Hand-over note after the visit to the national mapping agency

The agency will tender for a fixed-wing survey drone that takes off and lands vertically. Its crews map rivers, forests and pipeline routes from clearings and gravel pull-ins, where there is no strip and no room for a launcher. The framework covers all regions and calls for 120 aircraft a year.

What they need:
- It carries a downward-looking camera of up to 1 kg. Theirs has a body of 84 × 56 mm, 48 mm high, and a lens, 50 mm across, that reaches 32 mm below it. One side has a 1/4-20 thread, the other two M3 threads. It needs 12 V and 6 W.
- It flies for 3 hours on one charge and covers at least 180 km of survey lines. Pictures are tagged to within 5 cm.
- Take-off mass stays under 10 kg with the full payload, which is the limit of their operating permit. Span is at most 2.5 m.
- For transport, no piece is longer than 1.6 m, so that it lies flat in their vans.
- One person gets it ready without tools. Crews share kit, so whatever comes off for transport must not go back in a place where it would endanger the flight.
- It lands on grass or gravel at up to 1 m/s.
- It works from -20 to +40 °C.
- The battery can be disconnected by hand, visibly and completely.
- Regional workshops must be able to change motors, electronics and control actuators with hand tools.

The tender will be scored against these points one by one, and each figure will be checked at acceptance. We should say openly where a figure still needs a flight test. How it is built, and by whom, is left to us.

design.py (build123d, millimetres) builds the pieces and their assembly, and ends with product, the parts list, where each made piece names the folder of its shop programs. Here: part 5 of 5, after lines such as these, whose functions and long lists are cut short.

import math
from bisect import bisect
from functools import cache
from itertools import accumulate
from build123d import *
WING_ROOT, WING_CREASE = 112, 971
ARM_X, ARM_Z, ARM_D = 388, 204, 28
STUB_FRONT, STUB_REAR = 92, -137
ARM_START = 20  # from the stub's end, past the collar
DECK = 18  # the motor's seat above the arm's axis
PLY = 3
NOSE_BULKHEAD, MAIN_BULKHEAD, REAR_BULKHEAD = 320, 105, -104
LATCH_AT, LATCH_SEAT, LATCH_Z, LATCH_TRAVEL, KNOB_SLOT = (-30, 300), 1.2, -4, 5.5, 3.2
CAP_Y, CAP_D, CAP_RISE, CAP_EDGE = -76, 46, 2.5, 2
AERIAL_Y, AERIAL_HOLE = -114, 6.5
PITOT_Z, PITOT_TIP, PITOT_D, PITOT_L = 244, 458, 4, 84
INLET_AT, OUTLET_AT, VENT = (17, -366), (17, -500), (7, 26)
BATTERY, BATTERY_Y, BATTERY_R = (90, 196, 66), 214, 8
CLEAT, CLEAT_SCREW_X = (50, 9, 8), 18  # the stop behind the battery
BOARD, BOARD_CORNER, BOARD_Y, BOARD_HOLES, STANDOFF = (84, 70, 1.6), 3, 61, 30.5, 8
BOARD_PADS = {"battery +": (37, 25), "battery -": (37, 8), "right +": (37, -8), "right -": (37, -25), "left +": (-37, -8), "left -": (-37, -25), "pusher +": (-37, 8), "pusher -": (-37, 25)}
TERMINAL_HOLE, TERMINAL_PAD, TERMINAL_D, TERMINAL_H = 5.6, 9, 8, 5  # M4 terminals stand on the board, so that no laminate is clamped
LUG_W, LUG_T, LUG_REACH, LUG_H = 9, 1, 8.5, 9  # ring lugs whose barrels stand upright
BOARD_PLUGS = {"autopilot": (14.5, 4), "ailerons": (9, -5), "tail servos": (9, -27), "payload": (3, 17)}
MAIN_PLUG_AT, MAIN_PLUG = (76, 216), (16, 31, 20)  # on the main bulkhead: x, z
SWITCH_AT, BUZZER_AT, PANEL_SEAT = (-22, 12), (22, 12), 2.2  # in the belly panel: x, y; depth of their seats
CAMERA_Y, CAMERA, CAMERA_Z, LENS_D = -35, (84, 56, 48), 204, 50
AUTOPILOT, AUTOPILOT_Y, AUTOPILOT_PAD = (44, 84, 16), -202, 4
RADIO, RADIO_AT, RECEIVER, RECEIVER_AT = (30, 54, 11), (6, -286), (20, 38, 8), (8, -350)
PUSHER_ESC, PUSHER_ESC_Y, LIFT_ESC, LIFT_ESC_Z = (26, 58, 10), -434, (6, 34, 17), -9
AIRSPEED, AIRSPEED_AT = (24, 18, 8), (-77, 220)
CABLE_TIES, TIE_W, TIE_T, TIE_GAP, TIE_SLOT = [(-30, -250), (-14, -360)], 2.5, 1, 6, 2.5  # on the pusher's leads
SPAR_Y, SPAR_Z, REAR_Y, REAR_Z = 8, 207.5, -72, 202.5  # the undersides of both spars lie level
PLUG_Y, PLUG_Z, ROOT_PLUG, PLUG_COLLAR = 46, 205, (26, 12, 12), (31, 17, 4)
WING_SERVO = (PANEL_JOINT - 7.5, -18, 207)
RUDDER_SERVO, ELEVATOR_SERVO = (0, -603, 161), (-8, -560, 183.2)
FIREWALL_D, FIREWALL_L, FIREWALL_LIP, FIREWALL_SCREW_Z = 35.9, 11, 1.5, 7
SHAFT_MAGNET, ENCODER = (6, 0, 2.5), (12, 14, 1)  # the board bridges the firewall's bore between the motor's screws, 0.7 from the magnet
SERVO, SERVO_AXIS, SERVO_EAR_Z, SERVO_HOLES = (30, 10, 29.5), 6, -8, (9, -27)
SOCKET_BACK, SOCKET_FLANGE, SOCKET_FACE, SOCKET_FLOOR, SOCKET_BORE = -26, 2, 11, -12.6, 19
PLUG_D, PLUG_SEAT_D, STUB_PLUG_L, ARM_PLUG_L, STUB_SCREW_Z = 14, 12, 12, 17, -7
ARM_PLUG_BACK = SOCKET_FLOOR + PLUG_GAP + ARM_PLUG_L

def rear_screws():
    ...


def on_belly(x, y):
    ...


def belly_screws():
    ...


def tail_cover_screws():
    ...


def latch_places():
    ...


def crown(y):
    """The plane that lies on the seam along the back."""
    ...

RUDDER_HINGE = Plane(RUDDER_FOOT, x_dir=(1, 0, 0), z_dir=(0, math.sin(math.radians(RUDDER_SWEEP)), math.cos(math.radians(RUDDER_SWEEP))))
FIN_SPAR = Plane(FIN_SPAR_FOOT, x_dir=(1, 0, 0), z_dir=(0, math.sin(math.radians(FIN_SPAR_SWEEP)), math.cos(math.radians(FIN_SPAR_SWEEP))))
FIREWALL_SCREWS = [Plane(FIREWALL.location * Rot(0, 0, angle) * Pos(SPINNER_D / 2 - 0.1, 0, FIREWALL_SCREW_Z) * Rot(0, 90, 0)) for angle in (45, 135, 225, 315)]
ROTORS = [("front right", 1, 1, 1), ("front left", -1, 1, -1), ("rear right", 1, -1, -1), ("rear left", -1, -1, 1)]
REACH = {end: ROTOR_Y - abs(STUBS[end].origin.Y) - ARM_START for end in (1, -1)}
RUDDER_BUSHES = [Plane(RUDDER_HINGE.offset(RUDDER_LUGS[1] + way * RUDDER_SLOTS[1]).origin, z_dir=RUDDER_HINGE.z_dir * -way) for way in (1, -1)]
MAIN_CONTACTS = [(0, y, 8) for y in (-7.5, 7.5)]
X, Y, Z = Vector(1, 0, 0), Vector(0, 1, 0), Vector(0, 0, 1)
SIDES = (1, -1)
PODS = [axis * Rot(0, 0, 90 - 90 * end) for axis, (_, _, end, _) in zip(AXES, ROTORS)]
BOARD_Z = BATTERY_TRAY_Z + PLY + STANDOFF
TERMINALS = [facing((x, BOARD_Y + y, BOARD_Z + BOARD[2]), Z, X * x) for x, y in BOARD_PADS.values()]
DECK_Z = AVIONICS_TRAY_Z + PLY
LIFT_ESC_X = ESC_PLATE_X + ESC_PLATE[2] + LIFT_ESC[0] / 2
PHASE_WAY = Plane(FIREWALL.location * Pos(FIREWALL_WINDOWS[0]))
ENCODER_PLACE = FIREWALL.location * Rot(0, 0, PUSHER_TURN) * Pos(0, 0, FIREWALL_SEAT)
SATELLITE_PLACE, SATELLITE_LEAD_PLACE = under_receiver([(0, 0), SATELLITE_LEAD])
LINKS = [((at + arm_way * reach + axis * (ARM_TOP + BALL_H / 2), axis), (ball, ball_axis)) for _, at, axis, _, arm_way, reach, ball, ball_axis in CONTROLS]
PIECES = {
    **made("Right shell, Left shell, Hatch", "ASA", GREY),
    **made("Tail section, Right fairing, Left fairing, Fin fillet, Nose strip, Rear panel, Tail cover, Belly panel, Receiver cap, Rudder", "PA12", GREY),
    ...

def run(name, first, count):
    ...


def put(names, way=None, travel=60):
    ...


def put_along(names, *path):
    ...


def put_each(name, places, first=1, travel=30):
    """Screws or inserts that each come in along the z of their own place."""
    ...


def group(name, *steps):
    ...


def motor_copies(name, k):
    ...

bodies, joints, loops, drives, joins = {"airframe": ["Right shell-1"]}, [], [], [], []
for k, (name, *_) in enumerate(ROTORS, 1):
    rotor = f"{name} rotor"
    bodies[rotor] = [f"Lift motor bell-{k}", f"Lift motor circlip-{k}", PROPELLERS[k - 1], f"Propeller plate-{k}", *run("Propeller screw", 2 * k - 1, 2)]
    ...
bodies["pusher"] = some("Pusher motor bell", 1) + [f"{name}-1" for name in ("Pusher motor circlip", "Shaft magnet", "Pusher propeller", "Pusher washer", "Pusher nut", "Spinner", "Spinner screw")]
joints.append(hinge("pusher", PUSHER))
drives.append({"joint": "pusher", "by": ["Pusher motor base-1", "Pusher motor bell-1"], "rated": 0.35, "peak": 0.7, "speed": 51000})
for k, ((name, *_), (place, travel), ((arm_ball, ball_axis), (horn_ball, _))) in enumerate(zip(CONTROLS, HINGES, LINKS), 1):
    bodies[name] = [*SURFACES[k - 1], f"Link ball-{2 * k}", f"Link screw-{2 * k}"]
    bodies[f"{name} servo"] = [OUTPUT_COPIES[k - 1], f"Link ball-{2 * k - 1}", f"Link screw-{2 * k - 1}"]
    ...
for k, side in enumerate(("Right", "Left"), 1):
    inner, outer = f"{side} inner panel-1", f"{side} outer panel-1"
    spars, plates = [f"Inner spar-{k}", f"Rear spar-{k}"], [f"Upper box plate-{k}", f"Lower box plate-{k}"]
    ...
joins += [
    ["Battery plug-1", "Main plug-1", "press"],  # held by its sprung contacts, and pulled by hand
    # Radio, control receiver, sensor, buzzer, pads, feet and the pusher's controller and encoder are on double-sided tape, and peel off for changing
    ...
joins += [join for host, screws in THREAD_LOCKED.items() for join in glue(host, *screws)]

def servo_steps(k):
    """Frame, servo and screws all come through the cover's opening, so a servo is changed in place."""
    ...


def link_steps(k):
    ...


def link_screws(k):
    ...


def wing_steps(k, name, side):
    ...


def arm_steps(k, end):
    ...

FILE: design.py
def assembly_order():
    elevator_way = (LINKS[3][1][0] - LINKS[3][0][0]).normalized()
    cap_way = crown(CAP_Y).z_dir
    return [
        group("main bulkhead", put("Main bulkhead-1"), put(["Main plug-1", "Airspeed sensor-1"], Y, 30)),
        group("nose bulkhead", put("Nose bulkhead-1"), put("Battery stop-1", -Y, 20)),
        group("receiver ring", put("Receiver ring-1"), put(run("Receiver insert", 1, 2), -cap_way, 20)),
        group("rear bulkhead", put("Rear bulkhead-1"), put("@receiver ring", Z, 30)),
        group("keel", put("Keel-1"), put(run("Tray insert", 1, 4), Z, 20), put("Hard point-1", Z, 20), put("@main bulkhead", Z, 30)),
        group("belly frame", put("Belly frame-1"), *put_each("Belly insert", belly_screws())),
        group("sleeves", put("Latch saddle-1"), put(run("Latch insert", 1, 4), Z, 70), put(["Main sleeve-1", "Rear sleeve-1"], X, 230)),
        group("rear bearer", put("Rear bearer-1"), put(run("Tray insert", 7, 2), Z, 20)), group("front bearer", put("Front bearer-1"), put(run("Tray insert", 5, 2), Z, 20)),
        group("avionics", put("Avionics tray-1"), put("@front bearer", -Z, 20), put("@rear bearer", -Z, 20), put(run("Tray screw", 5, 4), Z, 20),
              put([*run("Autopilot pad", 1, 2), "Telemetry radio-1", "Control receiver-1", "Pusher cooling plate-1"], Z, 30), put(["Autopilot-1", "Pusher controller-1"], Z, 40),
              {"put": run("Cable tie", 1, 2), "in_place": "threaded"}),
        group("tail", put("Tail section-1"), put("Tail bulkhead-1", Y, 30), put(["Tail sleeve-1", "Coupler bush-1"], X, 70), put("Coupler bush-2", -X, 20)),
        group("nose strip", put("Nose strip-1"), put("Pitot tube-1", -Y, 100)),
        *(group(f"{name} shell", put(f"{name.capitalize()} shell-1"), put(f"Air duct-{k}", -on_belly(side * INLET_AT[0], INLET_AT[1]).z_dir, 15)) for k, name, side in ((1, "right", 1), (2, "left", -1))),
        *(group(f"root socket {k}", put(f"Socket collar-{k}"), put(f"Root socket-{k}", X * side, 20)) for k, side in enumerate(SIDES, 1)),
        # all that is bonded in is laid into the right shell, and the left one closes over it
        put("@right shell"), put("@keel", -X, 100), put("@belly frame", -X, 100), put("@sleeves", -X, 130), put("@nose bulkhead", -X, 100), put("@rear bulkhead", -X, 100),
        put("@avionics", -X, 70), put("@nose strip", -X, 20), put(["Hatch arch-1", "Rear frame-1"], -X, 110), put("Hatch rail-1", -X, 110), put("@tail", -X, 60), put("@left shell", -X, 130),
        put("Right fairing-1", X, 60), put("Left fairing-1", -X, 60), put("Fin fillet-1", -Z, 30), put("@root socket 1", X, 30), put("@root socket 2", -X, 30),
        put("Aerial-1", crown(AERIAL_Y).z_dir, 20), put("Receiver cap-1", cap_way, 20),
        group("receiver", put("Receiver tray-1"), put("Satellite receiver-1", cap_way, 20), put(run("Receiver screw", 1, 2), -cap_way, 20)),
        put_along("@receiver", cap_way * -8, Y * 90, Z * 60), put(run("Receiver tray screw", 1, 2), -cap_way, 150),
        group("cleat", put("Battery cleat-1"), put(run("Cleat insert", 1, 2), -Z, 20)),
        group("board", put("Power board-1"), put(run("Terminal nut", 1, len(TERMINALS)), Z, 10), put(run("Terminal guard", 1, 2), Z, 20)),
        group("battery tray", put("Battery tray-1"), put("@cleat", Z, 20), put(run("Board standoff", 1, 4), Z, 20), put([*run("Standoff screw", 1, 4), *run("Cleat screw", 1, 2)], -Z, 20),
              put("@board", Z, 20), put(run("Board screw", 1, 4), Z, 20)),
        put_along("@battery tray", Z * 42, Y * -50, Z * 120), put(run("Tray screw", 1, 4), Z, 160),
        put([*run("Ring lug", 1, 2), *run("Wing lug", 1, 4), *run("Pusher lug", 1, 2)], Z, 150), *(put(run(name, 1, len(TERMINALS)), Z, 150) for name in ("Terminal washer", "Terminal screw")),
        put(run("Catch insert", 1, 2), -Z, 200), put("Fin spar-1", -FIN_SPAR.z_dir, 220),
        group("rudder", put("Rudder-1"), put("Rudder horn-1", -X, 30), *(put_along(f"Rudder bush-{k}", at.z_dir * 2.5, X * 15) for k, at in enumerate(RUDDER_BUSHES, 1))),
        put_along("@rudder", RUDDER_HINGE.y_dir * -3, X * -40), put("Rudder wire-1", -RUDDER_HINGE.z_dir, 200), put("Fin shoe-1", -Z, 20),
        *servo_steps(3), *servo_steps(4),
        group("elevator link", *link_steps(4), put("Elevator lever-1", X, 20), link_screws(4)[1]), put_along("@elevator link", Y * -45, elevator_way * 245), link_screws(4)[0],
        put("Elevator coupler-1", X, 100), put("Lever set screw-1", -Y, 60), put("Elevator crank-1", X, 20), put("Elevator crank-2", -X, 20), put(run("Crank set screw", 1, 2), -Y, 40),
        put("Tail cover-1", -X, 50), *put_each("Tail cover screw", tail_cover_screws()),
        group("link 3", *link_steps(3)), put("@link 3", -Z, 160), *link_screws(3),
        group("pusher drive", put("Firewall-1"), put("Firewall grommet-1", Y, 20), put(motor_copies("Pusher", 1), -Y, 30), put("Shaft magnet-1", Y, 30), put(run("Pusher screw", 1, 4), Y, 30),
              put("Pusher encoder-1", Y, 30)),
        put("@pusher drive", -Y, 40), *put_each("Firewall screw", FIREWALL_SCREWS),
        put("Rear panel-1", Z, 120), *put_each("Rear panel screw", rear_screws()),
        put("Leg bow-1", -Z, 40), put(run("Leg screw", 1, 4), -Z, 40), put(run("Foot", 1, 2), -Z, 10),
        put("Main joiner-1", X, 460), put("Rear joiner-1", X, 360), put("Tail joiner-1", X, 230),
        *wing_steps(1, "Right", 1), *wing_steps(2, "Left", -1),
        *(step for k, (_, _, end, _) in enumerate(ROTORS, 1) for step in arm_steps(k, end)),
        *(put(f"{name}-1", -Y, 60) for name in ("Pusher propeller", "Pusher washer", "Pusher nut", "Spinner", "Spinner screw")),
        put_along("Battery-1", Z * (CLEAT[2] + 1), Y * -18, Z * 160), {"put": run("Battery strap", 1, 2), "in_place": "threaded"}, put_along("Battery plug-1", Y * 10, X * -12, Z * 120),
        group("hatch", put("Hatch-1"), put("Hatch tongue-1", -Z, 30), *(put([f"Hatch latch case-{k}", f"Hatch latch bolt-{k}"], -at.z_dir, 20) for k, at in enumerate(latch_places(), 1))),
        # the hatch goes on with both bolts drawn back
        {**put_along("@hatch", Vector(0, -13, 6.2), Z * 80), "turn": {"at": [0, 362, 257], "axis": [1, 0, 0], "angle": -1},
         "aside": {f"Hatch latch bolt-{k}": list(at.x_dir * -LATCH_TRAVEL) for k, at in enumerate(latch_places(), 1)}},
        group("payload", put("Belly panel-1"), put(["Camera window-1", "Safety switch-1", "Buzzer-1", *run("Damper insert", 1, 4)], Z, 20), put(run("Camera damper", 1, 4), Z, 20), put("Camera bracket-1", Z, 20),
              put(run("Damper screw", 1, 4), Z, 70), put("Camera-1", Z, 80), put("Camera screw-1", X, 30), put(run("Camera side screw", 1, 2), -X, 30)),
        put("@payload", -Z, 110), *put_each("Belly screw", belly_screws())]


# ---- Wiring ----
SERVO_CORES = (("brown", -1.3), ("red", 0), ("orange", 1.3))  # minus, plus and signal, side by side


def cable(d, colour, *points):
    """A cable through points on the airframe; each point may give its direction, or else it follows its neighbours."""
    places = [Vector(point[:3]) for point in points]
    ways = [Vector(point[3:]) if len(point) > 3 else places[min(k + 1, len(places) - 1)] - places[max(k - 1, 0)] for k, point in enumerate(points)]
    return {"d": d, "finish": f"{colour} rubber", "through": [["airframe", [round(v, 2) for v in at], [round(v, 3) for v in way.normalized()]] for at, way in zip(places, ways)]}


def board_point(name):
    """The mouth of a lug's barrel, or the top of a plug."""
    if name in BOARD_PADS:
        x, y = BOARD_PADS[name]
        return (x + math.copysign(LUG_REACH, x), BOARD_Y + y, BOARD_Z + BOARD[2] + TERMINAL_H + LUG_H, 0, 0, 1)
    x, y = BOARD_PLUGS[name]
    return (x, BOARD_Y + y, BOARD_Z + BOARD[2] + 9, 0, 0, 1)


def on_side_of(side, *points):
    return [tuple(v * side if i % 3 == 0 else v for i, v in enumerate(point)) for point in points]


def harness():
    cables = []
    (plug_x, plug_z), plug_y = MAIN_PLUG_AT, MAIN_BULKHEAD + PLY / 2 + 2
    (sensor_x, sensor_z), sensor_y, pitot_end = AIRSPEED_AT, MAIN_BULKHEAD + PLY / 2, PITOT_TIP - PITOT_L
    pilot_front, pilot_back, pilot_z = AUTOPILOT_Y + AUTOPILOT[1] / 2, AUTOPILOT_Y - AUTOPILOT[1] / 2, DECK_Z + AUTOPILOT_PAD + 10
    for pole, colour, way in (("+", "red", 1), ("-", "black", -1)):
        z = plug_z - MAIN_CONTACTS[1][1] * way
        cables += [cable(6.3, colour, (BATTERY[0] / 2, 165, z + 10, 1, 0, 0), (plug_x, plug_y + MAIN_PLUG[2], z, 0, -1, 0)),
                   cable(6.3, colour, board_point(f"battery {pole}"), (58, 66 + 9 * way, z + 19, 1, -0.6, 0), (plug_x, plug_y - MAIN_PLUG[2], z, 0, 1, 0)),
                   cable(3, colour, board_point(f"pusher {pole}"), (-55 - 2 * way, 58, 231 - 3 * way, -0.2, -1, -0.2), (-55, 32, 194 + 3 * way, 0.1, -1, -0.8), (-51, 10, 188 + 2 * way, 0, -1, 0), (-51, -80, 188 + 2 * way), (-44, -130, 190 + 2 * way),
                         (-38, -190, 188 + 2 * way), *((x + 1.5 * way, y, DECK_Z + 1.5, 0, -1, 0) for x, y in CABLE_TIES), (-5, PUSHER_ESC_Y + PUSHER_ESC[1] / 2, 188 + 2 * way, 0, -1, 0))]
        cables += [cable(4, colour, board_point(f"{name} {pole}"), *on_side_of(side, (60, PLUG_Y + 8.5 * way, 222, 1, 0, 0), (WING_ROOT - ROOT_PLUG[2], PLUG_Y + 8.5 * way, PLUG_Z, 1, 0, 0))) for name, side in (("right", 1), ("left", -1))]
    for side in SIDES:
        root = WING_ROOT + ROOT_PLUG[2]
        cables += [cable(2.5, "red", board_point("ailerons"), *on_side_of(side, (40, PLUG_Y, 228, 1, 0, 0), (WING_ROOT - ROOT_PLUG[2], PLUG_Y, PLUG_Z - 2.5, 1, 0, 0))),
                   cable(2.5, "grey", *on_side_of(side, (16, pilot_front, pilot_z, 0, 1, 0), (46, -100, 208), (53, -60, 224), (53, 10, 226), (72, 42, 220), (WING_ROOT - ROOT_PLUG[2], PLUG_Y, PLUG_Z + 2.5, 1, 0, 0))),
                   cable(4.5, "black", *on_side_of(side, (root, 53, PLUG_Z, 1, 0, 0), (300, 46, 205), (378.5, 44.3, 205, 1, 0, 0), (ARM_X, STUB_FRONT + SOCKET_FLOOR - STUB_PLUG_L, ARM_Z, 0, 1, 0))),
                   cable(4.5, "black", *on_side_of(side, (root, 39, PLUG_Z, 1, 0, 0), (300, 39.5, 205), (378.5, 39.7, 205, 1, 0, 0), (ARM_X, 19, 198, 0, -1, -0.15), (ARM_X, -6, 197.5),
                                                   (ARM_X, REAR_Y, 211, 0, -1, 0), (ARM_X, STUB_REAR - SOCKET_FLOOR + STUB_PLUG_L, ARM_Z, 0, -1, 0))),
                   *(cable(1.2, colour, *on_side_of(side, (root, PLUG_Y + core, 208, 1, 0, 0), (300, 42.5 + core, 209), (370, 42 + core, 209.3, 1, 0, 0), (410, 42 + core, 209.3, 1, 0, 0), (430 + core, 22, 215),
                                                    (434 + core, 4, 216.5), (440 + core, -18, 211), (WING_SERVO[0] - SERVO[2], core - 30, WING_SERVO[2], 1, 0, 0)))
                     for colour, core in SERVO_CORES)]
    for pod_place, (_, _, end, _) in zip(PODS, ROTORS):
        plane = Plane(pod_place)
        in_pod = lambda *points: [(*plane.from_local_coords(point[:3]), *(plane.from_local_coords(point[3:]) - plane.origin)) for point in points]
        cables += [cable(4.5, "black", *in_pod((0, ARM_PLUG_BACK - REACH[end] - ARM_START, 0, 0, 1, 0), (LIFT_ESC_X, -LIFT_ESC[1] / 2, 0, 0, 1, 0))),
                   cable(4, "blue", *in_pod((LIFT_ESC_X, 14.5, LIFT_ESC_Z + LIFT_ESC[2], 0, 0, 1), (0, 15.3, DECK + 4.5, 0, 0, 1)))]
    return cables + [
        cable(5, "blue", (4, PUSHER_ESC_Y - PUSHER_ESC[1] / 2, 188, 0, -1, 0), (14, -520, 196), (15, -580, 195), (14, -630, 186), (4, -700, 175), (5, -760, 174),
              (*PHASE_WAY.offset(FIREWALL_L).origin, 0, -1, 0), (*PHASE_WAY.offset(-FIREWALL_LIP - 4.5).origin, 0, -1, 0)),
        cable(1.5, "grey", (-5, PUSHER_ESC_Y - PUSHER_ESC[1] / 2, 188, 0, -1, 0), (8.5, -520, 200.5), (10.5, -580, 200.5), (10.5, -630, 192), (-1, -700, 177.5), (-1, -760, 176.5),
              (*(ENCODER_PLACE * Pos(0, 5, ENCODER[2])).position, 0, -1, 0)),
        cable(2, "black", (*crown(AERIAL_Y).offset(-7).origin, *-crown(AERIAL_Y).z_dir), (0, -160, 262), (0, -290, 225), (*RECEIVER_AT, DECK_Z + RECEIVER[2], 0, -0.5, -1)),
        *(cable(1.2, colour, (16 + core, pilot_back, pilot_z, 0, -1, 0), (24 + core, -330, 199), (20 + core, -470, 200), (25 + core, -525, 190),
                (ELEVATOR_SERVO[0] + SERVO[2], -545 - core, ELEVATOR_SERVO[2], -1, -0.3, 0)) for colour, core in SERVO_CORES),
        *(cable(1.2, colour, (10 + core, pilot_back, pilot_z, 0, -1, 0), (12 + core, -330, 201), (6 + core, -470, 203), (core, -565, 203),
                (core, -584, RUDDER_SERVO[2] + SERVO[2], 0, 0, -1)) for colour, core in SERVO_CORES),
        cable(1.5, "white", (-16, pilot_back, pilot_z, 0, -1, 0), (-13, -330, 198), (4, PUSHER_ESC_Y + PUSHER_ESC[1] / 2, 189, 0, -1, 0)),
        cable(2, "grey", (2, pilot_back, pilot_z - 5, 0, -1, 0), (2, RADIO_AT[1] + RADIO[1] / 2, DECK_Z + 7, 0, -1, 0)),
        *(cable(1.2, colour, (core - 6, pilot_back, pilot_z, 0, -1, 0), (core - 2, -305, 198), (core + 6, RECEIVER_AT[1] + RECEIVER[1] / 2, DECK_Z + 4, 0, -1, 0)) for colour, core in SERVO_CORES),
        cable(3, "black", (*SATELLITE_LEAD_PLACE.origin, *-SATELLITE_LEAD_PLACE.z_dir), (0, -92, 250), (0, -140, 215), (0, pilot_front, pilot_z + 3, 0, -1, 0)),
        cable(3, "grey", board_point("autopilot"), (-30, 12, 230), (-48, -20, 232), (-47, -80, 224), (-10, pilot_front, pilot_z, 0, -1, 0)),
        cable(3, "red", board_point("tail servos"), (-18, 14, 236), (-42, 3, 238), (-49, -22, 238), (-46, -80, 230), (-5, pilot_front, pilot_z, 0, -1, 0)),
        cable(3, "black", board_point("payload"), (17, 18, 228), (17, CAMERA_Y + CAMERA[1] / 2, 236, 0, -1, 0)),
        cable(2, "black", (10, CAMERA_Y - CAMERA[1] / 2, 232, 0, -1, 0), (10, -110, 218), (8, pilot_front, pilot_z, 0, -1, 0)),
        cable(2, "grey", (*on_belly(*SWITCH_AT).offset(-PANEL_SEAT - 13.5).origin, 0, 0, 1), (-30, 3, 191), (-35, -20, 190), (-35, -80, 190), (-20, pilot_front, pilot_z + 3, 0, -1, 0)),
        *(cable(1.2, colour, (*on_belly(*BUZZER_AT).offset(-PANEL_SEAT - 7).origin + X * 4 * way, 0, 0, 1), (29 + way, 5, 189), (35 + way, -20, 190), (35 + way, -80, 190), (19 + way, pilot_front, pilot_z - 4, 0, -1, 0))
          for colour, way in (("red", 1), ("black", -1))),
        cable(2, "grey", (sensor_x + AIRSPEED[0] / 2, sensor_y + 5, sensor_z, 1, 0, 0), (-56, 103, 224, 0, -1, 0.3), (-53, 30, 250), (-48, -20, 251), (-44, -80, 244), (-18, pilot_front, pilot_z - 4, 0, -1, 0)),
        *(cable(3.5, "clear", nipple, (-27, 345, 224 + 3 * way), (-49, 322, 205 + 2 * way, -0.3, -1, -0.1), (-58, 285, 208 + 2 * way), (-72, 200, sensor_z + 2 * way),
                (sensor_x + 4 * way, sensor_y + AIRSPEED[2] + 5, sensor_z, 0, -1, 0))
          for way, nipple in ((1, (0, pitot_end - 7, PITOT_Z, 0, -1, 0)), (-1, (0, pitot_end - 5.5, PITOT_Z - 6, 0, -0.8, -0.6))))]


def spin(turns):
    """All four rotors, each the way its propeller lifts."""
    return {f"{name} rotor": 360 * turns * hand for name, _, _, hand in ROTORS}


if __name__ == "__main__":
    product = {
        "name": "Fixed-wing VTOL survey drone", "yearly": 120, "pieces": PIECES, "bodies": bodies, "joins": joins, "joints": joints, "loops": loops, "drives": drives,
        "balances": True, "tools": [{"on": "Camera bracket-1", "at": [0, CAMERA_Y, CAMERA_Z], "payload_kg": 1}],
        "order": assembly_order(),
        # Rails. Battery 21.6 V, 150 A and 300 A peak behind a 200 A fuse: anti-spark plug (the hard stop), 8 AWG, shunt on the power board.
        #   Hover takes 57 A; all five motors at their limits take 147 A, for seconds. Every heavy lead ends in a ring lug of its own gauge, on a terminal of the board.
        #   Each wing 56 A: 12 AWG to the root plug, then a lead of 2 x 16 AWG and signal through each collar to a 45 A controller, limited to 28 A, and three phases to its motor.
        #   Pusher 35 A, a limit set in its 60 A controller: 14 AWG to the controller, and three phases through the firewall into a window of the motor.
        #   The controller feeds the shaft encoder with 5 V, and holds the yoke level while the pusher is armed but off.
        # 5 V, 2 A from the power board: autopilot, which feeds satellite receiver, radio, control receiver, airspeed sensor, buzzer and safety switch.
        # 7.4 V, 5 A, twice, from the power board: one through the root plugs to the ailerons, one over the autopilot's servo rail to elevator and rudder. A stalled servo takes 2 A.
        # 12 V, 1 A from the power board: camera, which the autopilot triggers.
        # The autopilot's nine outputs command the five controllers and four servos; the safety switch and the radio's kill command cut the motors.
        "cables": harness(),
        "show": [{"move": {"right aileron": 20, "left aileron": 20, "elevator": 25, "rudder": 25}, "seconds": 0.7},
                 {"move": {"right aileron": 0, "left aileron": 0, "elevator": 0, "rudder": 0, **spin(1)}, "seconds": 0.9},
                 {"move": spin(4), "seconds": 1.4, "steady": True},
                 {"move": {**spin(6), "pusher": -720, "elevator": -15}, "seconds": 1.2, "steady": True},
                 {"move": {"pusher": -1800, "right aileron": -20, "left aileron": -20, "rudder": -25, "elevator": -25}, "seconds": 1.1, "steady": True},
                 {"move": {"pusher": -2880, "right aileron": 0, "left aileron": 0, "rudder": 0, "elevator": 0}, "seconds": 1.0, "steady": True}],
        # Cruise at 19 m/s takes 180 W; 92% of the pack's 648 Wh, less two minutes of hover, lasts 3.1 hours.
        "spec": {"grams": 7000, "size": [2200, None, None], "volts": 21.6, "watts": 180, "run_hours": 3},
    }
